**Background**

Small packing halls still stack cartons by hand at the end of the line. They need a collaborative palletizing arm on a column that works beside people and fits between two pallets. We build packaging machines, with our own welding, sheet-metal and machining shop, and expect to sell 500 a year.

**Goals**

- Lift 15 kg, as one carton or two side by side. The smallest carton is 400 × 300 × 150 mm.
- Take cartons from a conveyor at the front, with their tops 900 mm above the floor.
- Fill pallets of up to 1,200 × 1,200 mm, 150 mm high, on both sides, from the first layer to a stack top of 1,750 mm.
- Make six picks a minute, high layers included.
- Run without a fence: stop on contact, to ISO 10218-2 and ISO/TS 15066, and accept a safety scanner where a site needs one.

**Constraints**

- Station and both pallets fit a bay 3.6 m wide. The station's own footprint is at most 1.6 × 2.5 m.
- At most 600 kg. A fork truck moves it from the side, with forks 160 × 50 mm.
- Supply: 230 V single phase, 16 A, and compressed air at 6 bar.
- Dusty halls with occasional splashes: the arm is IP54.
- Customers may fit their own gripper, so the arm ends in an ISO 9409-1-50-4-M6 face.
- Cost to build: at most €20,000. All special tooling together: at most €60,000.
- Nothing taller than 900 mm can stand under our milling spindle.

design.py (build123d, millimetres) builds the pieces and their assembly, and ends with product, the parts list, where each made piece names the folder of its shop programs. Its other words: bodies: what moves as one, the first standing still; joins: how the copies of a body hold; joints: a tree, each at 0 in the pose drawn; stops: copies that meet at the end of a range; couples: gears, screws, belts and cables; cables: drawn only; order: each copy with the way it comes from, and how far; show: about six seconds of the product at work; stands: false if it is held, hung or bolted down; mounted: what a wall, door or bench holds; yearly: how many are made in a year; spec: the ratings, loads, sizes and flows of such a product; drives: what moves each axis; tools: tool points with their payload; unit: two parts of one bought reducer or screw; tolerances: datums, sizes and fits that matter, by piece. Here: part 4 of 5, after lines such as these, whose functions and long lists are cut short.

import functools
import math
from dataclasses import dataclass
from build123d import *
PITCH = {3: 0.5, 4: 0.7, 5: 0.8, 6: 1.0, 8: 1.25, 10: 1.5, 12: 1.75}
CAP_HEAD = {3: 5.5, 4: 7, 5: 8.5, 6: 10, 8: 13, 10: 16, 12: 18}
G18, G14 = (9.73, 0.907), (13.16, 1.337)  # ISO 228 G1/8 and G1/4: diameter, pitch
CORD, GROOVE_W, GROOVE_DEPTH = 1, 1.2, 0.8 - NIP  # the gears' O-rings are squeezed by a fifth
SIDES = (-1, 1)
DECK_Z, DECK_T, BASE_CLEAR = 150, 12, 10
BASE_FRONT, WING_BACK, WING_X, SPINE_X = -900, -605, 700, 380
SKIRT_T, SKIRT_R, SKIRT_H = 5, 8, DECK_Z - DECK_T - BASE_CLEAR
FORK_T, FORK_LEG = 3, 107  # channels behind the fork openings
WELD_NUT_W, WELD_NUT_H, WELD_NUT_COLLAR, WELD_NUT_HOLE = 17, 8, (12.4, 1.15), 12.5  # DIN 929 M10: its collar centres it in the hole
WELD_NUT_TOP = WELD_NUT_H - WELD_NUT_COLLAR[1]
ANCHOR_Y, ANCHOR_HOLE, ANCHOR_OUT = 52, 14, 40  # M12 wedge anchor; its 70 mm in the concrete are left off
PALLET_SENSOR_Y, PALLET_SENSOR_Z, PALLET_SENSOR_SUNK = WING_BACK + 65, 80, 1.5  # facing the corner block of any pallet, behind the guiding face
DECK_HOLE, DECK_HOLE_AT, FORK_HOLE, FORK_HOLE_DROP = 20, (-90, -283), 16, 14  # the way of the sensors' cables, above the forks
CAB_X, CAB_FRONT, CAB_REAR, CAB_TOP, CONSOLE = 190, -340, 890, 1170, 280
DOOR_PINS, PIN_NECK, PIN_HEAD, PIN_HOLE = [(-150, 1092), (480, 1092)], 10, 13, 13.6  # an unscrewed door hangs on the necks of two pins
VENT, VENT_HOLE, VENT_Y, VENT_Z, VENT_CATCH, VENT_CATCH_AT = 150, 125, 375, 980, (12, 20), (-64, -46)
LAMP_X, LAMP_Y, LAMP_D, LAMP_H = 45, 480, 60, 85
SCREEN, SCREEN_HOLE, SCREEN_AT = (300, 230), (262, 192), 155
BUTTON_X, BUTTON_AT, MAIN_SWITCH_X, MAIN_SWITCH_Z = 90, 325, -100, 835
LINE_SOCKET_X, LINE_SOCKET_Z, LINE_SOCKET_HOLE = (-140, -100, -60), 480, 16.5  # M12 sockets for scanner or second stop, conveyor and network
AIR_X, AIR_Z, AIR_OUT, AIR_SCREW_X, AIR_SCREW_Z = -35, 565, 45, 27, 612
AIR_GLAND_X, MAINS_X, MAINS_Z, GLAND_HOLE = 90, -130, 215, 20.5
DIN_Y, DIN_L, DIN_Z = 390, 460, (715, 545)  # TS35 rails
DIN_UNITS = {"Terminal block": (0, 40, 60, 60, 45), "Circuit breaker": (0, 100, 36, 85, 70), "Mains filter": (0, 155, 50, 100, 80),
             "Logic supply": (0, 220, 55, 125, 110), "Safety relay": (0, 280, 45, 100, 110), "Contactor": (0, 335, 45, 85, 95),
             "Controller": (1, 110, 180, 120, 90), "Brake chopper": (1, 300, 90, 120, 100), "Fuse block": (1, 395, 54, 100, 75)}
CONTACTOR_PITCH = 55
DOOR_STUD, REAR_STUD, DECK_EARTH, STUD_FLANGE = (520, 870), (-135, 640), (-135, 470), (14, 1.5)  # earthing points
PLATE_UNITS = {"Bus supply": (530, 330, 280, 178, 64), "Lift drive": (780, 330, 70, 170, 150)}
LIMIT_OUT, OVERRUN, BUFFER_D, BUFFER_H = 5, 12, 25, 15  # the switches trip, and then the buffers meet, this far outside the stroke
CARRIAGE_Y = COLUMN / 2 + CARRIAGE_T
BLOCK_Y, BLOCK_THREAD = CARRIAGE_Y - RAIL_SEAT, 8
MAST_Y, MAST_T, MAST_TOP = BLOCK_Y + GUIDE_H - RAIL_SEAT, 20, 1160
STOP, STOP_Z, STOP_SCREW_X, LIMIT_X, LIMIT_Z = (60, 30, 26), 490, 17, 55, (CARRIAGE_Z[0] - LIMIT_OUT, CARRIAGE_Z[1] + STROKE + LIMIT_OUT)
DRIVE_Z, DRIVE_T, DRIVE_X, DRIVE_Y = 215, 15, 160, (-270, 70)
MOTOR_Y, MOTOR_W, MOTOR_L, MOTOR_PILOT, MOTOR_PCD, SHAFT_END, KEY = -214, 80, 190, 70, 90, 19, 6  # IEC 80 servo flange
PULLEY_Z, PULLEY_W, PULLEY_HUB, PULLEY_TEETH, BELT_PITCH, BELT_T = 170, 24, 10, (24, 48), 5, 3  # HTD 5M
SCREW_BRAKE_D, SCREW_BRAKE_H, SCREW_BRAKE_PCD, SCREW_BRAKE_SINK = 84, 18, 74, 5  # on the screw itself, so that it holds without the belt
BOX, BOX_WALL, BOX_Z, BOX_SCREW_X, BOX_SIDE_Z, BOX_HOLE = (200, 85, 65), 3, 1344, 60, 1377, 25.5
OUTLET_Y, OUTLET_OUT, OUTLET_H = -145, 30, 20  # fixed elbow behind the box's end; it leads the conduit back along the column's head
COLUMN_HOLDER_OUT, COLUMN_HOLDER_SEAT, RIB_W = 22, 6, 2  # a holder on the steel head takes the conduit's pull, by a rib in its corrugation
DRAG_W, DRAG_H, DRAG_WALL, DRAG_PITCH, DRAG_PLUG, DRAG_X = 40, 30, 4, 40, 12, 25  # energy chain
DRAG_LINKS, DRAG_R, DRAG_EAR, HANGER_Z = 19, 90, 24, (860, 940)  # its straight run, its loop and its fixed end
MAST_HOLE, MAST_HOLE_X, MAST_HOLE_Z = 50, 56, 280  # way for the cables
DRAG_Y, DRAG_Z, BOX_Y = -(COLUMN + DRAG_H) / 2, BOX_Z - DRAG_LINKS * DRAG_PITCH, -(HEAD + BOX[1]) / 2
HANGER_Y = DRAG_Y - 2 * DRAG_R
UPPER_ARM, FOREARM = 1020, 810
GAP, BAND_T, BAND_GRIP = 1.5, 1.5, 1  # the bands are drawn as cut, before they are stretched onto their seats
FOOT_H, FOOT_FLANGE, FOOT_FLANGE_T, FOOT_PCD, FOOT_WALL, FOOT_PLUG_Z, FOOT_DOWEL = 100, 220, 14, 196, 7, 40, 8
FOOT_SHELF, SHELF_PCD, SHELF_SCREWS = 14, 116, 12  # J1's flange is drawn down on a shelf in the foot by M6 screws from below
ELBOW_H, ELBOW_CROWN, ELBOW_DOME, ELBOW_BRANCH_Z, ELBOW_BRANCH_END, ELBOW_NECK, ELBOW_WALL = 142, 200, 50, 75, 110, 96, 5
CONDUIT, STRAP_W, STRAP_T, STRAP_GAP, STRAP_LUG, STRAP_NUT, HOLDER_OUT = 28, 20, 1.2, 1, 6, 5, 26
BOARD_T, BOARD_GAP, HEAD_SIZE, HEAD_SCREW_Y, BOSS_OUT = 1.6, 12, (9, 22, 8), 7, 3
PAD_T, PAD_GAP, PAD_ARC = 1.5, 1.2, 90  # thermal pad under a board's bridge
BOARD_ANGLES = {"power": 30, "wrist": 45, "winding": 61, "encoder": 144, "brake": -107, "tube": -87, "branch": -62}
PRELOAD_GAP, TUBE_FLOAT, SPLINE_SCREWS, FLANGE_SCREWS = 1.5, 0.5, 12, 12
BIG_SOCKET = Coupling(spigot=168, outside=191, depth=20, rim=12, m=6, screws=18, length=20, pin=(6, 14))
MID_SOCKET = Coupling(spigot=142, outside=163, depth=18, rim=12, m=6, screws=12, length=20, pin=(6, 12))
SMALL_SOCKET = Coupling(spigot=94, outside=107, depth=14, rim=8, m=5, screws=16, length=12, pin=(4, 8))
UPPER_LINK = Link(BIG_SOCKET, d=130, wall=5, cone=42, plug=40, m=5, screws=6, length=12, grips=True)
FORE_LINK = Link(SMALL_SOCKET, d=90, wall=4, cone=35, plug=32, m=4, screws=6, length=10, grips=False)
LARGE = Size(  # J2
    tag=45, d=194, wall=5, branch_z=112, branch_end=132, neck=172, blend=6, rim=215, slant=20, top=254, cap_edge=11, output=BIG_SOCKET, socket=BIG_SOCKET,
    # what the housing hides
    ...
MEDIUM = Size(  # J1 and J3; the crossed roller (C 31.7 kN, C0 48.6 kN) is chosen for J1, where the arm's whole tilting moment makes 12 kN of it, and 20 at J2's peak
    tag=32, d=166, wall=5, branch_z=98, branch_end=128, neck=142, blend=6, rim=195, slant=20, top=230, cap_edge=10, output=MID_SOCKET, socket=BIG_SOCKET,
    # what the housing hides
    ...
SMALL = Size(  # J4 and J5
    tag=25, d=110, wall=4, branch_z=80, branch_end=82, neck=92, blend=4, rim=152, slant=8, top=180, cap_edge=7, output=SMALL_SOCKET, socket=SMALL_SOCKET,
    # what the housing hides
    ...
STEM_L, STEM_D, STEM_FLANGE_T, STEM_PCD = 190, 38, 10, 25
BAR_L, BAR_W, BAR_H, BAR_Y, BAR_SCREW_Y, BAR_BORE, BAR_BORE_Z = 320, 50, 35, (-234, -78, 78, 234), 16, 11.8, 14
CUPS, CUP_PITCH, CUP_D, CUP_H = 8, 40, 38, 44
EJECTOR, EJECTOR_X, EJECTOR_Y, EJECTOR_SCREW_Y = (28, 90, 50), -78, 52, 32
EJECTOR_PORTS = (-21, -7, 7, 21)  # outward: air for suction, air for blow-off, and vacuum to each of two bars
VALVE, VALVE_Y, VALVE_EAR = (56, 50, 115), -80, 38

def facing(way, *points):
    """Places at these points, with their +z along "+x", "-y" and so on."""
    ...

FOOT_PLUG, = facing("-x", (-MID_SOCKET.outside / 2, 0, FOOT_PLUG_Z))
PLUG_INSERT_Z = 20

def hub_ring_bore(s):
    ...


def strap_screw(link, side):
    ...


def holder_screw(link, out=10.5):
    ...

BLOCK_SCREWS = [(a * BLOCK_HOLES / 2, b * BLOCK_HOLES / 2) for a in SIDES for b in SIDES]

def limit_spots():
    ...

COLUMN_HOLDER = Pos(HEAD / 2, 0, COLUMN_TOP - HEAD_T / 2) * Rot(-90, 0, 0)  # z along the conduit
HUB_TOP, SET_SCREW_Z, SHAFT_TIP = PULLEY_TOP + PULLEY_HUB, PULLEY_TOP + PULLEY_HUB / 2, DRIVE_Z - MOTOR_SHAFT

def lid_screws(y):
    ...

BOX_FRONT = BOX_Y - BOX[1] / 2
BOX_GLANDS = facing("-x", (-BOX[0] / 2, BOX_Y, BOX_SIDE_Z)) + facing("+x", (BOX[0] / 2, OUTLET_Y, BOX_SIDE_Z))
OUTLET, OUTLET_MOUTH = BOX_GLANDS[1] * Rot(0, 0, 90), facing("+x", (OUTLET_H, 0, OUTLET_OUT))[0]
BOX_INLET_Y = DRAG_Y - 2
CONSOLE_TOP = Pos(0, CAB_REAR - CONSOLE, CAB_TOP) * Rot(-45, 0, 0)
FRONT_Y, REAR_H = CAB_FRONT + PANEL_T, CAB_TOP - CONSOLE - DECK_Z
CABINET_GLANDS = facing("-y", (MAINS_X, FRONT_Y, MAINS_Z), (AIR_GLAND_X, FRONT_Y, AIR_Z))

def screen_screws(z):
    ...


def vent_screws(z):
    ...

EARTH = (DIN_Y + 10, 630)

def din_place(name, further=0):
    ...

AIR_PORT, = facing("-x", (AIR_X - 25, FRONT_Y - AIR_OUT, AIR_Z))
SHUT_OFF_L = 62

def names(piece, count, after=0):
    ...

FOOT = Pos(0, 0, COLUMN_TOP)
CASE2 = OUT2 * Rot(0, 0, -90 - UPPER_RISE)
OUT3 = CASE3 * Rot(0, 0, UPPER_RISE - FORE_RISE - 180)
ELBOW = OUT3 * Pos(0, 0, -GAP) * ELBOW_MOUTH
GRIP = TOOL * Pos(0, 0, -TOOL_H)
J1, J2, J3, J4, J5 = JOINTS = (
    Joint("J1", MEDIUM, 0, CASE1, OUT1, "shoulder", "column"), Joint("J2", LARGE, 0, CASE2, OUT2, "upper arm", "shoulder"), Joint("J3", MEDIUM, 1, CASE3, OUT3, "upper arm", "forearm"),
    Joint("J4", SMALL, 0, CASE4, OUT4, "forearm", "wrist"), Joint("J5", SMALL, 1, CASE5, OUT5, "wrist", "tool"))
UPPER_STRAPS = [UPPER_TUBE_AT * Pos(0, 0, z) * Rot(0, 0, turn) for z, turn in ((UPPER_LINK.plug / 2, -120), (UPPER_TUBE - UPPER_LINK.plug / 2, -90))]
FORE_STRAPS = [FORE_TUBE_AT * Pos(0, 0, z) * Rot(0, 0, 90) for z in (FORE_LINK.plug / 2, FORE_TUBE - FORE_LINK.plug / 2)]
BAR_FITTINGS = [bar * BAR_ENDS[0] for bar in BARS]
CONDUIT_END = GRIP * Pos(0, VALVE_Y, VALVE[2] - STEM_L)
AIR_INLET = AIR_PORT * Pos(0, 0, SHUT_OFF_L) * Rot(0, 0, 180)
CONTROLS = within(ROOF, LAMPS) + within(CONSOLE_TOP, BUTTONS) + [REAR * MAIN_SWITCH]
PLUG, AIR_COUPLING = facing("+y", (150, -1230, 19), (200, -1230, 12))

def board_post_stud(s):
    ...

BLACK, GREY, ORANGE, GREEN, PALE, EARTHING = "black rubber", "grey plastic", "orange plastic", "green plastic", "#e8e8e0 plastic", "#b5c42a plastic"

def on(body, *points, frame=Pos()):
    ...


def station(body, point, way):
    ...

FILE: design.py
def laid(d, finish, corners):
    """A cable in straight runs, with bends of three diameters' radius."""
    through = [station(*corners[0], corners[1][1] - corners[0][1])]
    for (_, before), (body, corner), (_, after) in zip(corners, corners[1:], corners[2:]):
        come, go = (corner - before).normalized(), (after - corner).normalized()
        cut = min(3 * d * math.tan(math.radians(come.get_angle(go)) / 2), (corner - Vector(through[-1][1])).length - 0.2, (after - corner).length - 0.2)
        through += [station(body, corner - come * cut, come), station(body, corner + go * cut, go)] if cut > 2 else [station(body, corner, come + go)]
    return {"d": d, "finish": finish, "through": through + [station(*corners[-1], corners[-1][1] - corners[-2][1])]}


def hung(d, finish, points):
    """A hose in free curves; where a point has a third item, that is its direction."""
    through = []
    for k, (body, point, *way) in enumerate(points):
        before, after = points[max(k - 1, 0)][1], points[min(k + 1, len(points) - 1)][1]
        through.append(station(body, point, way[0] if way else (point - before).normalized() + (after - point).normalized()))
    return {"d": d, "finish": finish, "through": through}


def along(body, place, sense=1):
    return [(body, place.position, Plane(place).z_dir * sense)]


def polar(r, angle, z):
    return r * math.cos(math.radians(angle)), r * math.sin(math.radians(angle)), z


@dataclass(frozen=True)
class Strand:
    """One of the arm's three lines"""
    finish: str
    side: int  # 1 plus, -1 minus, 0 the control line
    place: float  # degrees round the bundle
    descent: float  # degrees round the housing, where it passes the motor


def core_d(strand, wrist):
    return CONTROL_CABLE if not strand.side else POWER_CORES[wrist]


def in_bundle(strand, wrist):
    """Where it lies in the section of the bundle."""
    return polar(0.6 * max(CONTROL_CABLE, POWER_CORES[wrist]), strand.place, 0)[:2]


def landing(s, strand, wrist, way):
    """Its end on a board, a ring lug on a screw terminal or a plug, and the height at which it runs over the board."""
    top = s.board_z + BOARD_T
    if not strand.side:
        return polar(s.socket_r, BOARD_ANGLES[way], top + PLUG_H), top + PLUG_H + 3 * CONTROL_CABLE
    fused = wrist and s is not SMALL
    end = polar(s.terminals[0] + 3 * fused, strand.side * BOARD_ANGLES["wrist" if fused else "power"], top + s.terminals[2] + POWER_CORES[wrist] / 2)
    return end, end[2] + (way == "tube") * POWER_CORES[wrist]


def via_tube(joint, strand, wrist):
    """From the output flange through the centre tube, where the line twists, and over to the board."""
    (end, over), (x, y) = landing(joint.size, strand, wrist, "tube"), in_bundle(strand, wrist)
    last = [end[:2] + (over,)] + [end] * (not strand.side)
    return on(joint.output_body, (x, y, joint.size.tube_ends[0] - 2), frame=joint.output) + on(joint.case_body, (x, y, over), *last, frame=joint.case)


def via_branch(joint, strand, wrist):
    """From the board, down beside the motor to the branch's axis."""
    s = joint.size
    (end, over), (x, y) = landing(s, strand, wrist, "branch"), in_bundle(strand, wrist)
    first = [end] * (not strand.side) + [end[:2] + (over,)]
    return on(joint.case_body, *first, polar(s.way, strand.descent, over), polar(s.way, strand.descent, s.branch_z - x), (s.branch_end - s.socket.depth - 4, y, s.branch_z - x), frame=joint.case)


def chain(strand):
    """One cable for each hop from the foot's connector to the last board; from J3 on, the power cores are the thin ones."""
    (x, y), thin = in_bundle(strand, False), in_bundle(strand, True)
    hops = [(False, on("column", (-MID_SOCKET.outside / 2 - PLUG_INSERT_Z, y, FOOT_PLUG_Z - x), (x, y, FOOT_PLUG_Z - x), frame=FOOT) + via_tube(J1, strand, False)),
            (False, via_branch(J1, strand, False) + via_tube(J2, strand, False)),
            (False, via_branch(J2, strand, False) + via_branch(J3, strand, False)[::-1]),
            (True, via_tube(J3, strand, True)[::-1] + on("forearm", (*thin, thin[0] - GAP - ELBOW_BRANCH_Z), frame=OUT3) + via_branch(J4, strand, True)[::-1]),
            (True, via_tube(J4, strand, True)[::-1] + via_branch(J5, strand, True)[::-1])]
    return [laid(core_d(strand, wrist), strand.finish, hop) for wrist, hop in hops]


def joint_leads(joint):
    """All go round the board's edge to its top, where a finger reaches them: the motor's cores to terminals, the others to keyed sockets."""
    s, core, (y, pitch, high) = joint.size, joint.size.lead[2], joint.size.terminals
    r, top, head, lug = s.board[0] / 2, s.board_z + BOARD_T, s.head_x - HEAD_SIZE[0] / 2, s.brake_z + s.brake[1] - 5
    edge, over, out, under = r + 6, top + high + core / 2, s.lead[0] + s.lead[1] / 2 - 1.2, s.brake_z + 3 * core

    def sideways(angle, z):
        return polar(edge, angle, z), polar(edge, angle, top + 2), polar(r - 2, angle, top + 2)

    bundle = [(k, polar(0.58 * core, 270 + 120 * k, 0)) for k in (-1, 0, 1)]
    leads = [*[(core, ORANGE, (dx, s.lead[0] + dy, s.winding_end), (dx, s.lead[0] + dy, under), (k * pitch, edge, s.bracket_z - 2), (k * pitch, edge, over), (k * pitch, y, over)) for k, (dx, dy, _) in bundle],
             (1.2, GREY, (0, out, s.winding_end), (0, out, under), *sideways(BOARD_ANGLES["winding"], s.bracket_z - 4)),
             (2, BLACK, (0, -s.lead[0] - 2, lug), *[polar(at, BOARD_ANGLES["brake"], z) for at, z in ((edge, lug), (edge, top + PLUG_H + 6), (s.socket_r, top + PLUG_H + 6), (s.socket_r, top + PLUG_H))]),
             *[(2, GREY, (head, side * HEAD_SCREW_Y, z), (-s.ridge[1] / 2 - 8, side * HEAD_SCREW_Y, z), *sideways(side * BOARD_ANGLES["encoder"], z)) for side, z in zip(SIDES, (s.bracket_z - 4, s.bracket_top + 3))]]
    return [laid(d, finish, on(joint.case_body, *points, frame=joint.case)) for d, finish, *points in leads]


def terminal(name, end, x, shift=0):
    """A point on the top (1) or bottom (-1) of a unit on the electrical plate."""
    if name in PLATE_UNITS:
        y, z, _, height, _ = PLATE_UNITS[name]
        return x, y + shift, z + end * height / 2
    y, z = tuple(din_place(name).position)[1:]
    return x, y + shift, z + end * DIN_UNITS[name][3] / 2


def wired(d, finish, start, lane, *rest):
    """From a terminal to the lane at that height, then through the points given; a last terminal is reached from the lane."""
    way = rest if len(rest) > 1 else [(*rest[0][:2], lane), rest[0]]
    return laid(d, finish, on("frame", start, (*start[:2], lane), *way))


TOP_LANE, MID_LANE, LOW_LANE, RISER_Y = 805, 630, 455, 355
DRAG_LANE, GLAND_IN = HANGER_Z[1] + 60, FRONT_Y + 8
CONSOLE_BACK = [tuple((control * Pos(0, 0, z)).position) for control in CONTROLS[2:5] for z in (-80, -45)]


def to_front(dx, dz, lane):
    """From a lane, down behind the mast and forward through its hole."""
    x, z = dx - MAST_HOLE_X, dz + MAST_HOLE_Z
    return [(x, RISER_Y, lane), (x, RISER_Y, z), (x, -110, z)]


def drag_loop(dx):
    """The energy chain's loop, from its fixed end to its straight run."""
    x, bottom = DRAG_X + dx, (HANGER_Y + DRAG_Y) / 2
    return [station("frame", (x, HANGER_Y, HANGER_Z[0]), Vector(0, 0, -1)), station("frame", (x, HANGER_Y, DRAG_Z), Vector(0, 0, -1)),
            station("frame", (x, bottom, DRAG_Z - DRAG_R), Vector(0, 1, 0)), station("column", (x, DRAG_Y, DRAG_Z), Vector(0, 0, 1))]


def up_the_column(d, finish, dx, before, *after):
    """Through the energy chain into the junction box; the line is tied to the combs at both of the chain's ends."""
    fixed = laid(d, finish, on("frame", *before, (DRAG_X + dx, HANGER_Y, DRAG_LANE), (DRAG_X + dx, HANGER_Y, HANGER_Z[1] - 20)))
    moving = laid(d, finish, on("column", (DRAG_X + dx, BOX_INLET_Y, DRAG_Z + DRAG_PITCH), (DRAG_X + dx, BOX_INLET_Y, after[0][2]), *after))
    return {**fixed, "through": fixed["through"] + drag_loop(dx) + moving["through"]}


def to_hanger(start, lane, dx, dz):
    return [start, (*start[:2], lane), *to_front(dx, dz, lane), (-145, HANGER_Y + 30 + dx, MAST_HOLE_Z + 50), (-145, HANGER_Y + 30 + dx, DRAG_LANE)]


def to_pallet_sensor(side):
    x, z = DECK_HOLE_AT[0] + 2.2 * side, DECK_Z - DECK_T - FORK_HOLE_DROP
    hole = to_front(-16, 2.2 * side - 3, LOW_LANE - 15)
    return wired(4, GREY, terminal("Controller", -1, -72, 40 + 10 * side), LOW_LANE - 15, *hole, (x, DECK_HOLE_AT[1], hole[-1][2]), (x, DECK_HOLE_AT[1], z), (x, PALLET_SENSOR_Y, z),
                 (side * (SPINE_X - 110), PALLET_SENSOR_Y, PALLET_SENSOR_Z), (side * (SPINE_X - PALLET_SENSOR_SUNK - 55), PALLET_SENSOR_Y, PALLET_SENSOR_Z))


def trailing(d, end, shift, *rest):
    """From a plug on the floor, over the front beam and the deck."""
    return hung(d, BLACK, along("frame", end) + on("frame", (130 + shift, -1040, 50), (20 + shift, -930, DECK_Z + 10), (-55 + shift, -760, DECK_Z + 10), (-100 + shift, -590, DECK_Z + 12)) + list(rest))


def through_gland(outside, inside):
    return {**outside, "through": outside["through"] + inside["through"]}


def holders(body, straps, link):
    return [point for strap in straps for point in along(body, strap * Pos(link.d / 2 + HOLDER_OUT, 0, 0))]


UPPER_HOLDERS, FORE_HOLDERS = holders("upper arm", UPPER_STRAPS, UPPER_LINK), holders("forearm", FORE_STRAPS, FORE_LINK)
SLACK_LOOP = [(135, 60, 1350), (190, 230, 1250), (280, 295, 1305), (310, 245, 1425)]  # 1.5 m lie between the holders on column and upper arm; the ends of J1's range take 1.1
OUTLET_IN = [(BOX[0] / 2 - 30, OUTLET_Y, BOX_SIDE_Z), (BOX[0] / 2 - 8, OUTLET_Y, BOX_SIDE_Z)]
AIR_MOUTH = AIR_INLET * facing("+x", (22, 0, 14))[0]
EJECTOR_TOP = EJECTOR[2] + 12 - STEM_L
POWER_CORES, CONTROL_CABLE, PLUG_H = (4.3, 2.3), 3.5, 8  # FEP cores of 6 and 1.5 mm2; five signal cores; a mated PH plug
STRANDS = (Strand("red plastic", 1, 90, 12), Strand(BLACK, -1, 330, -12), Strand(GREEN, 0, 210, -30))

# Rails and what hangs on them
#   230 V, 16 A: plug - terminal block - main switch - breaker - filter - logic supply, bus supply and lift drive. Plate, base, cabinet and each door have their own earth wire.
#   48 V, 62 A (bus supply; the controller keeps the sum of the axes under 3 kW for 2 s, and under 1.4 kW or 29 A rms) feeds three lines through the fuse block:
#     Motor line, 32 A gG, which the 6 mm2 bear without end and the supply can open: contactor 1 - contactor 2 - brake chopper - arm cable - foot's connector - boards J1, J2, J3 in 6 mm2; from a 15 A fuse on J3's board to J4 and J5 in 1.5 mm2.
#       The lugs of the hops in and out lie on the same terminals. Each board's bridge drives its motor: rated 42, 26 or 9 A; peak 54, 33 or 18 A.
#     Run line, 2 A: two contacts of the safety relay in series - control cable - on every board the brake's coil (0.25 A) and the gate drivers. Nothing else can feed it.
#     Logic line, 2 A: control cable - on every board the controller, both encoders, and the sensors for the heat of bridge and winding.
#     Lugs and plugs pass the centre tubes one by one, before the slit bushes go in. The control cable's five cores are drawn as one
#   24 V, 10 A (logic supply): safety relay, controller, screen, lamps, fan, pallet sensors, limit switches, the screw's brake, gripper valves and vacuum switches.
#   Lift drive, 230 V, 1 kW: motor cable with the brake's pair, and encoder cable.
#   Screw brake: its coil hangs on the safety relay's instant contacts, and its pulse encoder has a lead of its own to the controller. If the belt fails, or the pulses stop,
#     the two encoders disagree; at 1 mm of lift the controller trips the relay, and the loaded column is held after 11 mm, or 50 if it was going down at full speed.
#   Stop: stop button, scanner socket or controller - safety relay. At once it drops the screw's brake and tells the controller to halt; 0.3 s later, whatever the firmware does, it opens both contactors,
#     the run line and the lift drive's two STO inputs: no bridge has gate supply and all brakes close, even while the arm feeds the chopper. The vacuum stays. The start button resets it.
#   Release button, hold to run: a 24 V input of the controller, heeded only with the safety relay reset. The drives then carry the weight of arm and load, and the arm follows a hand at 50 mm/s at most.
#     No brake opens without drive power; with the mains off, J1, which carries no weight, can be forced round against its brake.
#   Bus: controller - lift drive, and controller - control cable - drive boards (CAN FD), ended by the switch on J5's board.
#   Line sockets: scanner or second stop - safety relay; carton sensor and conveyor's run signal - controller; network - controller.
#   Air, 6 bar: coupling - shut-off valve - regulator - energy chain - conduit - valve block - suction and blow-off lines to two ejectors - four bars - 32 cups; each ejector's 16 cups lift one carton.
#   The conduit is gripped on the column's head and on the upper arm, and slides on the forearm. Its loop behind the column gives J1 its whole turn.
#   The air hose and the signal cable inside the conduit are left off
CABLES = [
    # mains
    through_gland(trailing(12, PLUG * Pos(0, 0, 80), 0, *on("frame", (MAINS_X, -470, MAINS_Z - 25)), *along("frame", CABINET_GLANDS[0] * Pos(0, 0, 26), -1)),
                  laid(12, BLACK, on("frame", (MAINS_X, GLAND_IN, MAINS_Z), (MAINS_X, -295, MAINS_Z), (MAINS_X, -295, MAST_HOLE_Z + 13), *to_front(-6, 13, TOP_LANE + 5)[::-1],
                                     (*terminal("Terminal block", 1, -30, -15)[:2], TOP_LANE + 5), terminal("Terminal block", 1, -30, -15)))),
    wired(8, BLACK, terminal("Terminal block", 1, -30, 15), MAIN_SWITCH_Z, (MAIN_SWITCH_X, 600, MAIN_SWITCH_Z), (MAIN_SWITCH_X, CAB_REAR - 45, MAIN_SWITCH_Z)),
    wired(8, BLACK, terminal("Circuit breaker", 1, -30), MAIN_SWITCH_Z, (-30, CAB_REAR - 30, MAIN_SWITCH_Z), (MAIN_SWITCH_X + 10, CAB_REAR - 30, MAIN_SWITCH_Z)),
    wired(6, BLACK, terminal("Circuit breaker", -1, -30), MID_LANE + 10, terminal("Mains filter", -1, -30)),
    wired(5, BLACK, terminal("Mains filter", 1, -45, 10), TOP_LANE, terminal("Logic supply", 1, -45)),
    *[wired(6, BLACK, terminal("Mains filter", -1, x, 14), MID_LANE + 22, (x, DIN_Y + along, MID_LANE + 22), (x, DIN_Y + along, LOW_LANE), (x, end[1], LOW_LANE), end)
      for x, along, end in ((-45, 222, terminal("Bus supply", 1, -45, 20)), (-60, 238, terminal("Lift drive", 1, -60, -20)))],
    *[wired(4, EARTHING, terminal("Terminal block", 1, -21, -24 + 4.5 * k), TOP_LANE - 40 + 5 * k, *way) for k, way in enumerate((
        [(-21, DIN_Y - 8, TOP_LANE - 40), (-21, DIN_Y - 8, EARTH[1]), (-21, *EARTH), (-5, *EARTH)],
        [(DECK_EARTH[0], DIN_Y + 20, TOP_LANE - 35), (*DECK_EARTH, DECK_Z + 60), (*DECK_EARTH, DECK_Z + 5)],
        [(REAR_STUD[0], DIN_Y + 25, TOP_LANE - 30), (REAR_STUD[0], CAB_REAR - 50, REAR_STUD[1]), (REAR_STUD[0], CAB_REAR - 8, REAR_STUD[1])],
        *[[(-21, DIN_Y + 30, DOOR_STUD[1] - 40), (side * 60, DOOR_STUD[0] + 200, DOOR_STUD[1] - 15), (side * (CAB_X - 50), *DOOR_STUD), (side * (CAB_X - 8), *DOOR_STUD)] for side in SIDES]))],
    # 24 V, the stop circuit and signals
    wired(4, GREY, terminal("Logic supply", -1, -70, 10), MID_LANE, terminal("Safety relay", -1, -70)),
    wired(4, GREY, terminal("Logic supply", -1, -60, -10), MID_LANE, terminal("Controller", 1, -60, 50)),
    *[wired(4, GREY, terminal("Safety relay", 1, x), TOP_LANE, terminal("Contactor", 1, x, shift)) for x, shift in ((-60, 0), (-70, CONTACTOR_PITCH))],
    *[wired(5, GREY, terminal("Safety relay", 1, x), 860, *CONSOLE_BACK[k:k + 2]) for x, k in ((-85, 0), (-50, 2))],
    wired(5, GREY, terminal("Controller", 1, -68, -60), 875, *CONSOLE_BACK[4:]),
    wired(5, GREY, terminal("Safety relay", -1, -84, -14), MID_LANE - 8, terminal("Controller", 1, -84, 75)),
    wired(5, GREY, terminal("Safety relay", -1, -104, 14), MID_LANE, (-116, DIN_Y + 360, MID_LANE - 30), (-116, DIN_Y + 360, LOW_LANE), terminal("Lift drive", 1, -116, -30)),
    # the screw's brake: its coil, and its pulse encoder
    wired(5, GREY, terminal("Safety relay", -1, -100, -14), MID_LANE - 5, (-120, DIN_Y + 228, MID_LANE - 30), (-120, DIN_Y + 228, LOW_LANE + 15), *to_front(13, -10, LOW_LANE + 15)[:2],
          (13 - MAST_HOLE_X, DRIVE_Y[1] + 18, MAST_HOLE_Z - 10), (13 - MAST_HOLE_X, DRIVE_Y[1] + 18, DRIVE_Z - 9), polar(SCREW_BRAKE_D / 2, 120, DRIVE_Z - 9)),
    wired(4, GREEN, terminal("Controller", -1, -38, -75), LOW_LANE - 5, *to_front(7, -17, LOW_LANE - 5)[:2], (7 - MAST_HOLE_X, DRIVE_Y[1] + 30, MAST_HOLE_Z - 17),
          (7 - MAST_HOLE_X, DRIVE_Y[1] + 30, DRIVE_Z - 14), (-60, 50, DRIVE_Z - 14), polar(SCREW_BRAKE_D / 2, 140, DRIVE_Z - 14)),
    # line sockets, screen, lamps, fan and sensors
    *[wired(5, finish, start, lane, (start[0] - out, CAB_REAR - 45, lane), (x, CAB_REAR - 45, LINE_SOCKET_Z), (x, CAB_REAR - 8, LINE_SOCKET_Z)) for x, finish, start, lane, out in zip(
        LINE_SOCKET_X, (GREY, GREY, GREEN), (terminal("Safety relay", -1, -106), terminal("Controller", -1, -86, 30), terminal("Controller", -1, -12, 30)), (MID_LANE + 12, LOW_LANE - 22, LOW_LANE - 22), (10, 0, 0))],
    wired(5, GREEN, terminal("Controller", -1, -80, 70), LOW_LANE - 10, terminal("Lift drive", 1, -80, -15)),
    wired(5, GREY, terminal("Controller", 1, -80, -70), 900, tuple((CONSOLE_TOP * Pos(-60, SCREEN_AT, -110)).position), tuple((CONSOLE_TOP * Pos(-60, SCREEN_AT, -45)).position)),
    *[wired(4, GREY, terminal("Controller", 1, -65 - 5 * side, -80), 1000, (side * LAMP_X, LAMP_Y, CAB_TOP - 45)) for side in SIDES],
    wired(4, GREY, terminal("Controller", 1, -85, -85), VENT_Z, (-100, VENT_Y + 59, VENT_Z), (60 - CAB_X, VENT_Y + 59, VENT_Z)),
    *[to_pallet_sensor(side) for side in SIDES],
    *[wired(4, GREY, terminal("Controller", 1, -55, -88), 860, (LIMIT_X, 300, 860), (LIMIT_X, 260, z), (LIMIT_X, CARRIAGE_Y + 78, z)) for z in LIMIT_Z],
    # lift motor and its encoder
    *[wired(d, finish, terminal("Lift drive", 1, x), LOW_LANE + 5, (x, RISER_Y + 45, LOW_LANE + 5), *to_front(dx, -10, LOW_LANE - 30), (dx - MAST_HOLE_X, y, MAST_HOLE_Z - 10), (90, y, MAST_HOLE_Z - 10), (90, MOTOR_Y, z), (MOTOR_W / 2 + 18, MOTOR_Y, z))
      for d, finish, x, dx, y, z in ((8, ORANGE, -125, -8, -140, DRIVE_Z + MOTOR_L - 55), (5, GREEN, -105, 2, -155, DRIVE_Z + MOTOR_L - 25))],
    # 48 V: supply - fuses - top of contactor 1; its bottom - top of contactor 2; its bottom - chopper
    wired(9, BLACK, terminal("Bus supply", 1, -30, 120), LOW_LANE + 2, terminal("Fuse block", -1, -30)),
    wired(9, BLACK, terminal("Fuse block", 1, -30), MID_LANE, (-30, DIN_Y + 450, MID_LANE), (-30, DIN_Y + 450, TOP_LANE + 10), (-30, terminal("Contactor", 1, 0)[1], TOP_LANE + 10), terminal("Contactor", 1, -30)),
    wired(9, BLACK, terminal("Contactor", -1, -62), MID_LANE + 12, (-120, terminal("Contactor", 1, 0)[1], MID_LANE + 12), (-120, terminal("Contactor", 1, 0)[1], TOP_LANE - 15),
          terminal("Contactor", 1, -82, CONTACTOR_PITCH)[:2] + (TOP_LANE - 15,), terminal("Contactor", 1, -82, CONTACTOR_PITCH)),
    wired(9, BLACK, terminal("Contactor", -1, -48, CONTACTOR_PITCH), MID_LANE + 8, terminal("Brake chopper", 1, -48, 25)),
    # run line, logic line and bus to the terminals of the arm cable; the chain's loop is drawn round
    wired(4, GREY, terminal("Fuse block", 1, -66, 10), MID_LANE - 6, terminal("Safety relay", -1, -66, 14)),
    wired(4, GREY, terminal("Safety relay", -1, -20), MID_LANE, terminal("Brake chopper", 1, -20, -35)),
    wired(4, GREY, terminal("Fuse block", 1, -14, -15), MID_LANE - 8, terminal("Brake chopper", 1, -14, 30)),
    wired(4, GREEN, terminal("Controller", -1, -25, 80), LOW_LANE + 5, terminal("Brake chopper", -1, -25)),
    {"d": DRAG_H, "finish": "black plastic", "through": drag_loop(0)},
    up_the_column(12, BLACK, -9, to_hanger(terminal("Brake chopper", -1, -92, 20), LOW_LANE - 12, 8, 4), (-40, BOX_Y, BOX_SIDE_Z + 5), (8 - BOX[0] / 2, BOX_Y, BOX_SIDE_Z)),
    # signals and air to the gripper
    up_the_column(5, GREY, 1, to_hanger(terminal("Controller", -1, -50, -60), LOW_LANE + 5, -6, 2), (45, OUTLET_Y, BOX_SIDE_Z + 22), *OUTLET_IN),
    trailing(12, AIR_COUPLING * Pos(0, 0, 62), -16, *on("frame", (-160, -440, 230), (-172, -400, 370)), *along("frame", AIR_MOUTH, -1)),
    hung(10, PALE, along("frame", *facing("+x", (AIR_X + 25, FRONT_Y - AIR_OUT - 12, AIR_Z))) + on("frame", (AIR_GLAND_X - 20, FRONT_Y - AIR_OUT - 20, AIR_Z)) + along("frame", CABINET_GLANDS[1] * Pos(0, 0, 26), -1)),
    up_the_column(10, PALE, 10, [(AIR_GLAND_X, GLAND_IN, AIR_Z), (AIR_GLAND_X, HANGER_Y + 10, AIR_Z), (AIR_GLAND_X + 10, HANGER_Y, DRAG_LANE)], (OUTLET_IN[0][0], OUTLET_Y, BOX_SIDE_Z + 6), OUTLET_IN[1]),
    # the black loop to the foot, and the conduit along the arm
    hung(CONDUIT - 3, BLACK, along("column", BOX_GLANDS[0] * Pos(0, 0, 24)) + on("column", (-185, -155, 1325), (-215, -140, 1225), (-275, -100, 1170), (-310, -60, 1235), (-275, -28, 1325), (-205, -5, 1395))
         + along("column", FOOT * FOOT_PLUG * Pos(0, 0, 50), -1)),

    hung(CONDUIT, BLACK, along("column", OUTLET * OUTLET_MOUTH) + along("column", COLUMN_HOLDER * Pos(COLUMN_HOLDER_OUT, 0, 0)) + on("column", *SLACK_LOOP) + on("shoulder", (105, -145, 1495))
         + on("upper arm", (-136, -62, 75), (-62, -104, 115), (30, -116, 145), (120, -100, 160), frame=CASE2) + UPPER_HOLDERS[:1]
         + on("upper arm", (385, -82, 135), (560, -82, 122), (720, -88, 114), frame=CASE2) + UPPER_HOLDERS[1:] + on("upper arm", (UPPER_ARM - 10, -145, 190), frame=CASE2)
         + on("forearm", (-75, 135, -150), (-35, 190, -25), (5, 180, 25), frame=ELBOW) + FORE_HOLDERS[:1] + on("forearm", (340, 62, ELBOW_BRANCH_Z), (520, 62, ELBOW_BRANCH_Z), frame=ELBOW) + FORE_HOLDERS[1:]
         + on("forearm", (FOREARM + 5, 100, 65), frame=ELBOW) + on("tool", (-100, 110, 125), (-100, 0, 100), (-55, -85, 90), (15, -105, 55), frame=GRIP) + along("tool", CONDUIT_END * Pos(0, 0, 62), -1)),
    # on the gripper: leads of the vacuum switches, air to the ejectors, vacuum to the bars
    *[laid(3, GREY, on("tool", (-VALVE[0] / 2, VALVE_Y + 6 * side, 25 - STEM_L), (-46, VALVE_Y + 6 * side, 25 - STEM_L), (-46, side * EJECTOR_Y, 25 - STEM_L),
                       (EJECTOR_X + EJECTOR[0] / 2, side * EJECTOR_Y, 25 - STEM_L), frame=GRIP)) for side in SIDES],
    *[hung(d, PALE, along("tool", GRIP * facing("-x", (-VALVE[0] / 2, VALVE_Y + 12 * side, z))[0]) + on("tool", (EJECTOR_X + 14, (VALVE_Y + side * (EJECTOR_Y + port)) / 2, z), frame=GRIP)
           + along("tool", GRIP * Pos(EJECTOR_X, side * (EJECTOR_Y + port), EJECTOR_TOP), -1)) for side in SIDES for d, port, z in zip((8, 6), EJECTOR_PORTS, (VALVE[2] - 22 - STEM_L, VALVE[2] - 8 - STEM_L))],
    *[hung(10, PALE, along("tool", GRIP * Pos(EJECTOR_X, math.copysign(EJECTOR_Y + EJECTOR_PORTS[2 + (abs(y) == max(BAR_Y))], y), EJECTOR_TOP))
           + on("tool", (-125, 0.4 * y + math.copysign(45, y), EJECTOR_TOP + 55), (-170, 0.9 * y, -STEM_L), frame=GRIP)
           + along("tool", fitting * facing("+x", (22, 0, 14))[0], -1)) for y, fitting in zip(BAR_Y, BAR_FITTINGS)],
    # in the arm
    *[hop for strand in STRANDS for hop in chain(strand)], *[lead for joint in JOINTS for lead in joint_leads(joint)]]

# ================================================================ the product
ARM_GREY, STATION_GREY, CAP_GREEN = "#a3a9a4 paint", "#9a9e9c paint", "#1fa04b plastic"
STEEL, ALUMINIUM, STRONG_ALUMINIUM = "mild steel S235", "aluminium 6061-T6", "aluminium 7075-T6"


def made(material, finish, *pieces):
    return {name: {"folder": name.lower().replace(" ", "_"), "material": material, "finish": finish} for name in pieces}


def bought(what, material, finish, grams, threads=()):
    return {"bought": what, "material": material, "finish": finish, "grams": grams, **({"threads": list(threads)} if threads else {})}


def standard(parts):
    return {name: {"bought": what} for name, what in parts.items()}


def threads(spots, d, depth, pitch=None, male=False):
    return [{"male": male, "d": d, "pitch": pitch or PITCH[d], "from": list(spot.position), "to": list((spot * Pos(0, 0, -depth)).position)} for spot in spots]


def stud(d, depth, pitch=None, z=0):
    return threads([Pos(0, 0, z)], d, depth, pitch, male=True)


def switchgear(parts):
    return {name: bought(what, "PC-ABS V0", finish, grams) for name, (what, finish, grams) in parts.items()}


# catalogue data by size: motor, brake N m, and grams of stator, rotor, brake, circular spline, flexspline, wave generator, crossed roller
# The windings give 0.165, 0.145 and 0.14 N m/A, so that on 48 V the unloaded joints reach 127, 193 and 240 degrees a second.
CATALOGUE = {45: ("2.2 kW 7 Nm 42 A, 3400 rpm unloaded", 10, 1900, 600, 740, 1100, 450, 750, 720), 32: ("1.2 kW 3.8 Nm 26 A, 3870 rpm unloaded", 5, 1100, 460, 560, 430, 180, 280, 830),
             25: ("400 W 1.27 Nm 9 A, 4000 rpm unloaded", 1.3, 370, 180, 190, 190, 90, 140, 300)}


def ball_bearing(bore, outside, width):
    code = f"68{bore // 5 if bore >= 20 else 2:02d}"
    return {"bought": f"BEARING {code}"} if bore <= 25 else bought(f"ball bearing {code}-2RS {bore}x{outside}x{width}", "bearing steel 100Cr6", "steel", round(0.4 * bore))


def joint_pieces(s):
    motor, brake, stator_g, rotor_g, brake_g, spline_g, cup_g, cam_g, roller_g = CATALOGUE[s.tag]
    gear, roller = f"strain wave reducer, cup set size {s.tag}, {s.ratio}:1", "crossed roller bearing {}x{}x{}".format(*s.roller)
    brake, frameless = f"spring-applied brake 48 V {brake} Nm", f"frameless servo motor {s.stator[0]}x{s.stator[2]} 48 V {motor}, with winding thermistor"

    def standoff(length, male, across=CAP_HEAD[s.m], material="brass C360", density=8.5):
        metal = material.split()[0]
        return bought(f"{metal} hexagon standoff M{s.m}x{length:g}, {across:g} across, male and female", material, metal, round(0.8 * across ** 2 * length * density / 1000, 1),
                      stud(s.m, male) + threads([Pos(0, 0, length)], s.m, 2.5 * s.m))

    pieces = {
        **made("aluminium A356", ARM_GREY, "Housing"), **made("ABS", CAP_GREEN, "Cap"), **made("foam", "grey rubber", "Cap gasket"), **made("FR4", "green", "Drive board"),
        **made(ALUMINIUM, "aluminium", "Motor casing", "End shield", "Encoder bracket", "Clamp ring"), **made(STRONG_ALUMINIUM, "aluminium", "Output hub", "Output flange"),
        **made("alloy steel 42CrMo4", "steel", "Rotor shaft"), **made("steel C45", "steel", "Centre tube"),
        "Stator": bought(frameless, "electrical steel M270-35A", "copper", stator_g), "Rotor": bought(frameless, "steel C45", "dark grey paint", rotor_g),
        "Circular spline": bought(gear, "ductile iron", "blackened steel", spline_g), "Wave generator": bought(gear, "bearing steel 100Cr6", "steel", cam_g),
        "Flexspline": bought(gear, "alloy steel 42CrMo4", "steel", cup_g, threads(s.boss_spots(s.cup_z), s.boss[4], s.boss[2])),
        "Crossed roller outer": bought(roller, "bearing steel 100Cr6", "steel", roller_g / 2), "Crossed roller inner": bought(roller, "bearing steel 100Cr6", "steel", roller_g / 2),
        "Rotor bearing outer": ball_bearing(*s.bearing), "Rotor bearing inner": ball_bearing(*s.bearing), "Tube bearing outer": ball_bearing(*s.tube_bearing), "Tube bearing inner": ball_bearing(*s.tube_bearing),
        "Brake": bought(brake, "steel C45", "blackened steel", 0.85 * brake_g), "Brake disc": bought(brake, "steel C45", "steel", 0.15 * brake_g),
        "Shaft seal": bought("shaft seal {}x{}x{}".format(*s.shaft_seal), "rubber NBR", BLACK, 6), "Output seal": bought("shaft seal {}x{}x{}".format(*s.seal), "rubber NBR", BLACK, s.seal[0] // 4),
        "Motor encoder ring": bought(f"magnetic code ring {s.encoder} x {s.nose}", "stainless steel 430", "dark grey paint", s.encoder // 2),
        "Output encoder ring": bought(f"magnetic code ring {s.encoder} x {s.tube_bearing[0]}", "stainless steel 430", "dark grey paint", s.encoder),
        "Motor encoder head": bought("absolute encoder read head 17 bit 3.3 V", "PBT-GF30", "black plastic", 4, threads([Pos(0, side * HEAD_SCREW_Y, HEAD_SIZE[2]) for side in SIDES], 3, HEAD_SIZE[2])),
        "Output encoder head": bought("absolute encoder read head 19 bit 3.3 V", "PBT-GF30", "black plastic", 4),
        "Cable bush": bought(f"slit cable grommet bush {s.tube[1]}", "TPE", BLACK, 1), "Lead bush": bought(f"cable grommet bush {s.lead[1]}", "TPE", BLACK, 0.3),
        "Wave spring": bought(f"wave spring washer for bearing {s.bearing[1]}", "spring steel", "blackened steel", 2),
        "Tube seal": bought("shaft seal {}x{}x{}".format(*s.tube_seal), "rubber FKM", BLACK, 3), "Thermal pad": bought(f"thermal gap pad {PAD_T} mm, 6 W/mK, die-cut, self-adhesive", "silicone", "grey rubber", 2),
        "Hub pin": bought("coiled spring pin, heavy duty, ISO 8748 {}x{}".format(*s.pins), "spring steel", "blackened steel", round(0.0046 * s.pins[0] ** 2 * s.pins[1], 1)),
        "Casing O-ring": {"bought": f"ORING {s.roller[1]}x{CORD}", "material": "rubber NBR"}, "Hub O-ring": {"bought": f"ORING {hub_ring_bore(s)}x{CORD}", "material": "rubber NBR"},
        "Bracket post": standoff(s.bracket_z - s.brake_z, s.heat_post_stud, s.heat_post, ALUMINIUM, 2.7), "Board post": standoff(BOARD_GAP, board_post_stud(s)), "Cap post": standoff(s.post, 8),
        **standard({"Shield screw": f"ISO4762 M{s.m}x{s.shield_screw}", "Brake screw": f"ISO4762 M{s.m}x{s.brake[3]}", "Encoder screw": "ISO4762 M3x20", "Spline screw": "ISO4762 M{}x{}".format(*s.spline[3:]),
                    "Clamp screw": f"ISO4762 M{s.clamp[3]}x{s.clamp[5]}", "Hub screw": "ISO4762 M{}x{}".format(*s.boss[4:]),
                    "Flange screw": "ISO4762 M{}x{}".format(*s.flange[1:]), "Cap screw": f"ISO7380 M{s.m}x8"})}
    for name, piece in pieces.items():
        if "folder" in piece:
            piece["folder"] += f"_{s.board[0] if name == 'Drive board' else s.tag}"
    return {f"{name} {s.tag}": piece for name, piece in pieces.items()}


def link_pieces(name, link):
    return {**made(ALUMINIUM, ARM_GREY, f"{name} adapter", f"{name} tube"), f"{name} screw": {"bought": f"ISO10642 M{link.m}x{link.length}"},
            f"{name} strap": bought(f"stainless pipe clamp {link.d}", "stainless steel 304", "chrome", link.d // 2, threads(strap_screw(link, -1), 4, STRAP_LUG) + threads(holder_screw(link, STRAP_NUT), 4, STRAP_NUT)),
            f"{name} holder": bought(f"{'gripping' if link.grips else 'sliding'} holder for conduit {CONDUIT}", "PA6", "black plastic", 25), **standard({f"{name} strap screw": "ISO4762 M4x12", f"{name} holder screw": "ISO10642 M4x10"})}


SCREW_BRAKE = "spring-applied brake 24 V 5 Nm with pulse encoder"
BALL_SCREW, SUPPORT, SERVO = "ball screw 32 x 10 with flanged nut", "angular contact bearing unit FK25", "servo motor 230 V 1 kW 3.2 Nm with brake and encoder"
GUIDE, NECK = "linear guide HG25, rail 820 with two blocks", stud(22, 14, 1.5)
SOCKETS = {"Big": BIG_SOCKET, "Mid": MID_SOCKET, "Small": SMALL_SOCKET}
PIECES = {
    **made(STEEL, STATION_GREY, "Deck", "Front beam", "Side skirt", "Wing skirt", "Rear skirt", "Fork channel", "Mast foot", "Mast plate", "Mast gusset", "Column tube", "Column head", "Nut plate", "Carriage"),
    **made(STEEL, "zinc steel", "Floor bracket", "Drive plate", "Motor plate", "Drive cheek", "Stop block"), **made("rubber NBR", BLACK, "Column wiper"),
    **made("steel DC01", STATION_GREY, "Side frame", "Front panel", "Cable hanger", "Roof", "Console", "Rear panel"), **made("steel DC01", "white paint", "Left door", "Right door"),
    **made("galvanised steel DX51D", "zinc steel", "Electrical plate"),
    **made("aluminium A356", ARM_GREY, "Elbow"), **made(ALUMINIUM, ARM_GREY, "Foot"), **made("rubber EPDM", "#a3a9a4 rubber", "Big band", "Mid band", "Small band"),
    **made(ALUMINIUM, "aluminium", "Support riser", "Tool flange", "Gripper stem", "Gripper plate"), **made("aluminium 6063-T6", "aluminium", "Gripper rail", "Vacuum bar"),
    **joint_pieces(LARGE), **joint_pieces(MEDIUM), **joint_pieces(SMALL), **link_pieces("Upper arm", UPPER_LINK), **link_pieces("Forearm", FORE_LINK),
    "Guide rail": bought(GUIDE, "bearing steel 100Cr6", "steel", 2650),
    "Guide block": bought(GUIDE, "bearing steel 100Cr6", "steel", 510, threads(facing("-y", *[(x, 0, z) for x, z in BLOCK_SCREWS]), 6, BLOCK_THREAD)),
    "Ball screw": bought(BALL_SCREW, "hardened shaft steel", "steel", 4200), "Ball nut": bought(BALL_SCREW, "bearing steel 100Cr6", "steel", 1000),
    "Support housing": bought(SUPPORT, "steel C45", "blackened steel", 1200), "Support race": bought(SUPPORT, "bearing steel 100Cr6", "steel", 450),
    "Lift motor": bought(SERVO, "aluminium A380", "black paint", 3100), "Lift motor shaft": bought(SERVO, "steel C45", "steel", 900),
    **{name: bought(f"timing pulley HTD 5M, {teeth} teeth", "steel C45", "blackened steel", grams, threads(facing("-x", (-17.5, 0, SET_SCREW_Z)), 5, 8))
       for name, teeth, grams in zip(("Motor pulley", "Screw pulley"), PULLEY_TEETH, (230, 850))},
    "Lift belt": bought("timing belt HTD 610-5M-20", "rubber CR", BLACK, 45),
    "Screw brake": bought(SCREW_BRAKE, "steel C45", "blackened steel", 560), "Screw brake disc": bought(SCREW_BRAKE, "steel C45", "steel", 130),
    "Lift buffer": bought(f"rubber buffer {BUFFER_D}x{BUFFER_H} with stud M6", "rubber NR", BLACK, 16, stud(6, 10)),
    "Limit switch": bought("inductive proximity switch M12 24 V, range 4 mm", "brass C360", "nickel", 40, stud(12, 68, 1, 68)),
    "Limit switch nut": bought("lock nut M12x1", "brass C360", "nickel", 6, threads([Pos(0, 0, 6)], 12, 6, 1)),
    "Pallet sensor": bought("photoelectric sensor M18 24 V", "PBT-GF30", "black plastic", 35, stud(18, 40, 1)),
    "Pallet sensor nut": bought("lock nut M18x1", "PA6", "black plastic", 2, threads([Pos(0, 0, 4)], 18, 4, 1)),
    "Junction box": bought("junction box 200x85x65 IP65", "ABS V0", "#d9d8c6 plastic", 210, threads(lid_screws(BOX_FRONT + BOX_WALL), 4, 12)),
    "Junction box lid": bought("lid of junction box 200x85x65", "ABS V0", "#d9d8c6 plastic", 40),
    "Conduit gland": bought("conduit fitting M25", "PA6", "black plastic", 22, stud(25, 8, 1.5)), "Conduit end": bought("swivel conduit fitting M25", "PA6", "black plastic", 60, stud(25, 8, 1.5)),
    "Conduit elbow": bought("conduit elbow M25", "PA6", "black plastic", 40, stud(25, 8, 1.5)),
    "Conduit nut": bought("lock nut M25x1.5", "brass C360", "nickel", 12, threads([Pos(0, 0, 5)], 25, 5, 1.5)),
    "Column holder": bought(f"gripping holder for conduit {CONDUIT}", "PA6-GF30", "black plastic", 20),
    "Energy chain": bought(f"closed energy chain {DRAG_W}x{DRAG_H}, R{DRAG_R}, with end link and tie comb", "PA6-GF30", "black plastic", 485),
    "Chain end": bought("fixed end bracket with tie comb, for the energy chain", "PA6-GF30", "black plastic", 64),
    "Chain plug": bought(f"rubber plug for a hole of {DRAG_PLUG}", "rubber EPDM", BLACK, 1),
    "Earth stud": bought("flanged earthing weld stud M6x12", STEEL, "copper", 4, stud(6, 12, z=STUD_FLANGE[1] + 12)), "Door pin": bought(f"necked weld pin {PIN_HEAD}", STEEL, "white paint", 7),
    "Line socket": bought("panel socket M12 24 V, thread M16x1.5", "brass C360", "nickel", 20, stud(16, 8, 1.5)),
    "Line socket nut": bought("lock nut M16x1.5", "brass C360", "nickel", 4, threads([Pos(0, 0, 4)], 16, 4, 1.5)),
    **{f"{name} grommet": bought(f"cable grommet {hole} for a wall of {wall}", "rubber EPDM", BLACK, hole // 4)
       for name, hole, wall in (("Deck", DECK_HOLE, DECK_T), ("Mast", MAST_HOLE, MAST_T), ("Channel", FORK_HOLE, FORK_T))},
    "Slide washer": bought("hardened clamping washer DIN 6340 M8", "steel C45", "blackened steel", 10),
    "Weld nut": bought("hexagon weld nut DIN 929 M10", STEEL, "steel", 10, threads([Pos(0, 0, WELD_NUT_TOP)], 10, WELD_NUT_H)),
    "Floor anchor": bought("wedge anchor M12 for concrete", "bolt steel 23MnB4", "zinc steel", 35, stud(12, ANCHOR_OUT, z=ANCHOR_OUT)),
    "Cable gland": bought("cable gland M20", "PA6", "black plastic", 12, stud(20, 8, 1.5)), "Gland nut": bought("lock nut M20x1.5", "PA6", "black plastic", 3, threads([Pos(0, 0, 5)], 20, 5, 1.5)),
    "Arm connector": bought("hybrid connector M25, 48 V 70 A and five signals", "zinc", "black paint", 160, stud(25, 8, 1.5)),
    "Panel nut": bought("lock nut M22x1.5", "PA6", "black plastic", 3, threads([Pos(0, 0, 6)], 22, 6, 1.5)),
    "Signal lamp": bought("signal lamp 24 V 2 W green", "PC", "#3dff7a plastic", 90, NECK), "Stop button": bought("emergency stop button, two channels 24 V", "PA6", "red plastic", 60, NECK),
    "Start button": bought("push button 24 V", "PA6", "green plastic", 35, NECK), "Release button": bought("shrouded push button 24 V", "PA6", "blue plastic", 40, NECK),
    "Main switch": bought("main switch 230 V 25 A, two poles", "PA6", "red plastic", 150, NECK),
    "Touch screen": bought("touch screen 12 inch 24 V 15 W", "PC-ABS V0", "black plastic", 2100, threads(screen_screws(0), 4, 8)),
    "Filter fan": bought("filter fan 24 V 6 W", "ABS V0", "#d4d0cb plastic", 520, threads(vent_screws(0), 4, 6)), "Exit filter": bought("exit filter 150", "ABS V0", "#d4d0cb plastic", 180, threads(vent_screws(0), 4, 6)),
    "Mains plug": bought("mains plug 230 V 16 A with earth", "PA6", "black plastic", 90), "Air coupling": bought("quick coupling for air hose 12", "brass C360", "nickel", 80),
    "Air regulator": bought("filter regulator G1/4 with gauge", "aluminium A380", "#b9b9ad paint", 480, threads([AIR_PORT], G14[0], 11, G14[1])),
    "Shut-off valve": bought("manual shut-off valve G1/4", "aluminium A380", "#24507e paint", 260, stud(G14[0], 9, G14[1]) + threads([Pos(0, 0, SHUT_OFF_L)], G14[0], 11, G14[1])),
    "Air inlet": bought("push-in elbow G1/4", "PBT-GF30", "white plastic", 20, stud(G14[0], 8, G14[1])), "Bar fitting": bought("push-in elbow G1/4", "brass C360", "nickel", 20, stud(G14[0], 8, G14[1])),
    "Bar plug": bought("screw plug G1/4", "brass C360", "nickel", 14, stud(G14[0], 8, G14[1])), "Suction cup": bought("bellows suction cup 38, G1/8, with check valve", "silicone", "#2b6fb3 rubber", 18, stud(G18[0], 7, G18[1])),
    "Ejector": bought("multistage vacuum ejector with blow-off port and vacuum switch 24 V", "PA6-GF30", "#deded6 plastic", 170),
    "Valve block": bought("solenoid valve block 24 V 2 W, suction and blow-off", "PA6-GF30", "white plastic", 360, threads([Pos(0, 0, VALVE[2])], 25, 11, 1.5)),
    "T-nut": bought("T-slot nut 8, M6", "mild steel S235", "zinc steel", 9, threads([Pos(0, 0, -0.5)], 6, 7.5)), "Rail end cap": bought("end cap for profile 40x40, ribbed peg", "PA6", "black plastic", 7),
    "DIN rail": bought("DIN rail TS35 x 7.5", "galvanised steel DX51D", "zinc steel", 160),
    **switchgear({"Terminal block": ("terminal block 230 V 32 A with earth", GREY, 150), "Circuit breaker": ("circuit breaker (fuse) 230 V C16, two poles", "white plastic", 220),
                  "Mains filter": ("mains filter 230 V 20 A", "aluminium", 600), "Logic supply": ("power supply 230 V to 24 V 10 A", "aluminium", 900),
                  "Safety relay": ("safety relay 24 V, two channels, with scanner input, instant and delayed contacts", "yellow plastic", 350), "Contactor": ("DC contactor 48 V 80 A with mirror contact, coil 24 V", GREY, 560),
                  "Fuse block": ("fuse block 58 V DC: 32 A gG, 2 A and 2 A", GREY, 260),
                  "Controller": ("robot controller 24 V 20 W with 16 I/O and CAN FD", "black plastic", 1400), "Brake chopper": ("brake chopper 48 V with resistor, inrush limiter and bus terminals", "aluminium", 950),
                  "Bus supply": ("power supply 230 V to 48 V 62 A with fans, overload and thermal cut-out", "aluminium", 4000), "Lift drive": ("servo drive 230 V 1 kW with STO and brake output", "black plastic", 1500)}),
    **standard({"Bracket bolt": "ISO4762 M10x25", "Anchor washer": "ISO7089 M12", "Anchor nut": "ISO4032 M12", "Mast bolt": "ISO4762 M12x35", "Rail screw": "ISO4762 M6x25", "Block screw": "ISO4762 M6x25",
                "Stop screw": "ISO4762 M8x30", "Chain screw": "ISO7380 M5x10", "Ball nut screw": "ISO4762 M8x25", "Support screw": "ISO4762 M8x65", "Lift motor screw": "ISO4762 M6x16",
                "Cheek dowel": "ISO2338 8x20", "Cheek bolt": "ISO4762 M10x35", "Drive plate screw": "ISO4762 M10x65", "Column holder screw": "ISO10642 M6x16",
                "Slide screw": "ISO4762 M8x30", "Screw brake screw": "ISO4762 M4x20", "Shelf screw": "ISO4762 M6x25", "Earth nut": "ISO4032 M6",
                "Pulley set screw": "ISO4026 M5x6", "Box screw": "ISO4762 M6x12", "Lid screw": "ISO7380 M4x12", "Cabinet screw": "ISO4762 M8x16", "Door screw": "ISO7380 M5x8", "Vent screw": "ISO7380 M4x6",
                "Screen screw": "ISO7380 M4x8", "Clinch nut": "CLINCH M5", "Regulator screw": "ISO7380 M5x10", "Plate screw": "ISO4762 M6x16", "Rear screw": "ISO7380 M5x8", "DIN rail screw": "ISO7380 M5x6",
                "Unit screw": "ISO7380 M5x8", "Earth screw": "ISO4762 M5x8", "Foot screw": "ISO4762 M12x30", "Foot dowel": "ISO2338 8x24", "Tool dowel": "ISO2338 6x16", "Stem screw": "ISO4762 M6x20",
                "Gripper plate screw": "ISO4762 M6x16", "Bar screw": "ISO4762 M6x12", "Ejector screw": "ISO4762 M4x45", "Valve screw": "ISO4762 M4x12",
                **{f"{name} socket screw": f"ISO10642 M{c.m}x{c.length}" for name, c in SOCKETS.items()}, **{f"{name} socket pin": "ISO2338 {}x{}".format(*c.pin) for name, c in SOCKETS.items()}})}

PIECES["Mast plate"]["threads"] = threads(limit_spots(), 12, MAST_T, 1)
PIECES["Side skirt"]["threads"] = threads(facing("+x", (SKIRT_T / 2, PALLET_SENSOR_Y, PALLET_SENSOR_Z)), 18, SKIRT_T, 1)


# ---------------------------------------------------------------- bodies and joins
def first(*pieces):
    return [f"{piece}-1" for piece in pieces]


def counted(counts):
    return [name for piece, count in counts.items() for name in names(piece, count)]


def coupled(kind, c, k):
    """The pin, the screws and the band of one socket. The first of the middle size is the foot's, whose screws stand in its shelf."""
    screws = names("Shelf screw", SHELF_SCREWS) if (kind, k) == ("Mid", 0) else names(f"{kind} socket screw", c.screws, (k - (kind == "Mid")) * c.screws)
    return [f"{kind} socket pin-{k + 1}", *screws, f"{kind} band-{k + 1}"]


def link_copies(name, link):
    return counted({f"{name} adapter": 2, f"{name} tube": 1, f"{name} screw": 2 * link.screws, f"{name} strap": 4, f"{name} strap screw": 4, f"{name} holder": 2, f"{name} holder screw": 2})


def joint_copies(j, counts):
    return [name for piece, count in counts.items() for name in j.many(piece, count)]


BODIES = {
    "frame": first("Deck"),
    "lift screw": first("Ball screw", "Support race", "Screw pulley", "Screw brake disc") + ["Pulley set screw-2"], "lift motor": first("Lift motor shaft", "Motor pulley", "Pulley set screw"),
    "column": first("Column tube", "Column head", "Nut plate", "Carriage", "Energy chain", "Ball nut", "Junction box", "Junction box lid", "Conduit gland", "Conduit elbow", "Foot", "Arm connector") + ["Stop block-3"] + names("Stop screw", 2, 4)
    + counted({"Conduit nut": 2, "Column holder": 1, "Column holder screw": 1, "Guide block": 4, "Block screw": 16, "Chain screw": 2, "Chain plug": 2, "Ball nut screw": 6, "Box screw": 2, "Lid screw": 4, "Foot screw": 8, "Foot dowel": 2}) + coupled("Mid", MID_SOCKET, 0),
    "shoulder": coupled("Big", BIG_SOCKET, 0),
    "upper arm": link_copies("Upper arm", UPPER_LINK) + coupled("Big", BIG_SOCKET, 1) + coupled("Big", BIG_SOCKET, 2),
    "forearm": first("Elbow") + link_copies("Forearm", FORE_LINK) + coupled("Mid", MID_SOCKET, 1) + coupled("Small", SMALL_SOCKET, 2) + coupled("Small", SMALL_SOCKET, 3),
    "wrist": coupled("Small", SMALL_SOCKET, 0),
    "tool": first("Tool flange", "Gripper stem", "Gripper plate", "Valve block", "Conduit end") + coupled("Small", SMALL_SOCKET, 1) + counted({
        "Tool dowel": 3, "Stem screw": 8, "Gripper rail": 2, "Rail end cap": 4, "Gripper plate screw": 4, "T-nut": 20, "Vacuum bar": 4, "Bar screw": 16, "Suction cup": 4 * CUPS, "Bar fitting": 4, "Bar plug": 4, "Ejector": 2,
        "Ejector screw": 4, "Valve screw": 2})}
for j in JOINTS:
    BODIES[j.case_body] += [j.one(piece) for piece in (
        "Housing", "Motor casing", "Stator", "End shield", "Brake", "Encoder bracket", "Circular spline", "Clamp ring", "Cap", "Cap gasket", "Crossed roller outer", "Tube bearing outer", "Shaft seal", "Output seal",
        "Casing O-ring", "Drive board", "Thermal pad", "Motor encoder head", "Output encoder head")] + joint_copies(j, {
            "Rotor bearing outer": 2, "Wave spring": 1, "Lead bush": 1, "Bracket post": 3, "Board post": 3, "Cap post": 3, "Shield screw": 3, "Brake screw": 3, "Encoder screw": 2, "Spline screw": SPLINE_SCREWS,
            "Clamp screw": j.size.clamp[4], "Cap screw": 3})
    BODIES[j.output_body] += [j.one(piece) for piece in ("Flexspline", "Centre tube", "Output hub", "Output flange", "Output encoder ring", "Crossed roller inner", "Tube bearing inner")] + joint_copies(j, {
        "Hub screw": 8, "Hub pin": j.size.pins[3], "Hub O-ring": 1, "Flange screw": FLANGE_SCREWS, "Cable bush": 2})
    BODIES[f"{j.name} rotor"] = [j.one(piece) for piece in ("Rotor shaft", "Rotor", "Wave generator", "Tube seal", "Brake disc", "Motor encoder ring")] + j.many("Rotor bearing inner", 2)


def joined(how, one, *others):
    return [[one, other, how] for other in others]


def joint_joins(j):
    outer, inner = j.many("Rotor bearing outer", 2), j.many("Rotor bearing inner", 2)
    # the brake's disc floats on a hub, which is what is bonded; both are drawn as one
    pairs = {"glue": [("Stator", "Motor casing"), ("Rotor", "Rotor shaft"), ("Wave generator", "Rotor shaft"), ("Brake disc", "Rotor shaft"), ("Motor encoder ring", "Rotor shaft"),
                      ("Centre tube", "Output hub"), ("Output encoder ring", "Centre tube"), ("Cap gasket", "Housing"), ("Thermal pad", "Encoder bracket")],
             "press": [("Shaft seal", "Motor casing"), ("Tube seal", "Wave generator"), ("Lead bush", "End shield"), ("Output seal", "Clamp ring"), ("Crossed roller inner", "Output hub"), ("Tube bearing outer", "Encoder bracket"), ("Tube bearing inner", "Centre tube")]}
    return [[j.one(a), j.one(b), how] for how in pairs for a, b in pairs[how]] + joined("press", j.one("Centre tube"), *j.many("Cable bush", 2)) + joined(
        "press", j.one("Rotor shaft"), *inner) + [[j.one(piece), pin, "press"] for piece in ("Output hub", "Flexspline") for pin in j.many("Hub pin", j.size.pins[3])] + [
        [outer[0], j.one("Motor casing"), "glue"], [outer[1], j.one("End shield"), "glue"]]


RAIL_UNITS = [first("Terminal block", "Circuit breaker", "Mains filter", "Logic supply", "Safety relay") + names("Contactor", 2), first("Controller", "Brake chopper", "Fuse block")]
SOCKET_OWNERS = [J1.one("Housing"), J2.one("Housing"), J3.one("Housing"), "Foot-1", "Elbow-1", J5.one("Housing"), "Tool flange-1", "Elbow-1", J4.one("Housing")]  # big, middle, small
SOCKET_PINS, BANDS = (counted({f"{kind} {piece}": count for kind, count in zip(SOCKETS, (3, 2, 4))}) for piece in ("socket pin", "band"))
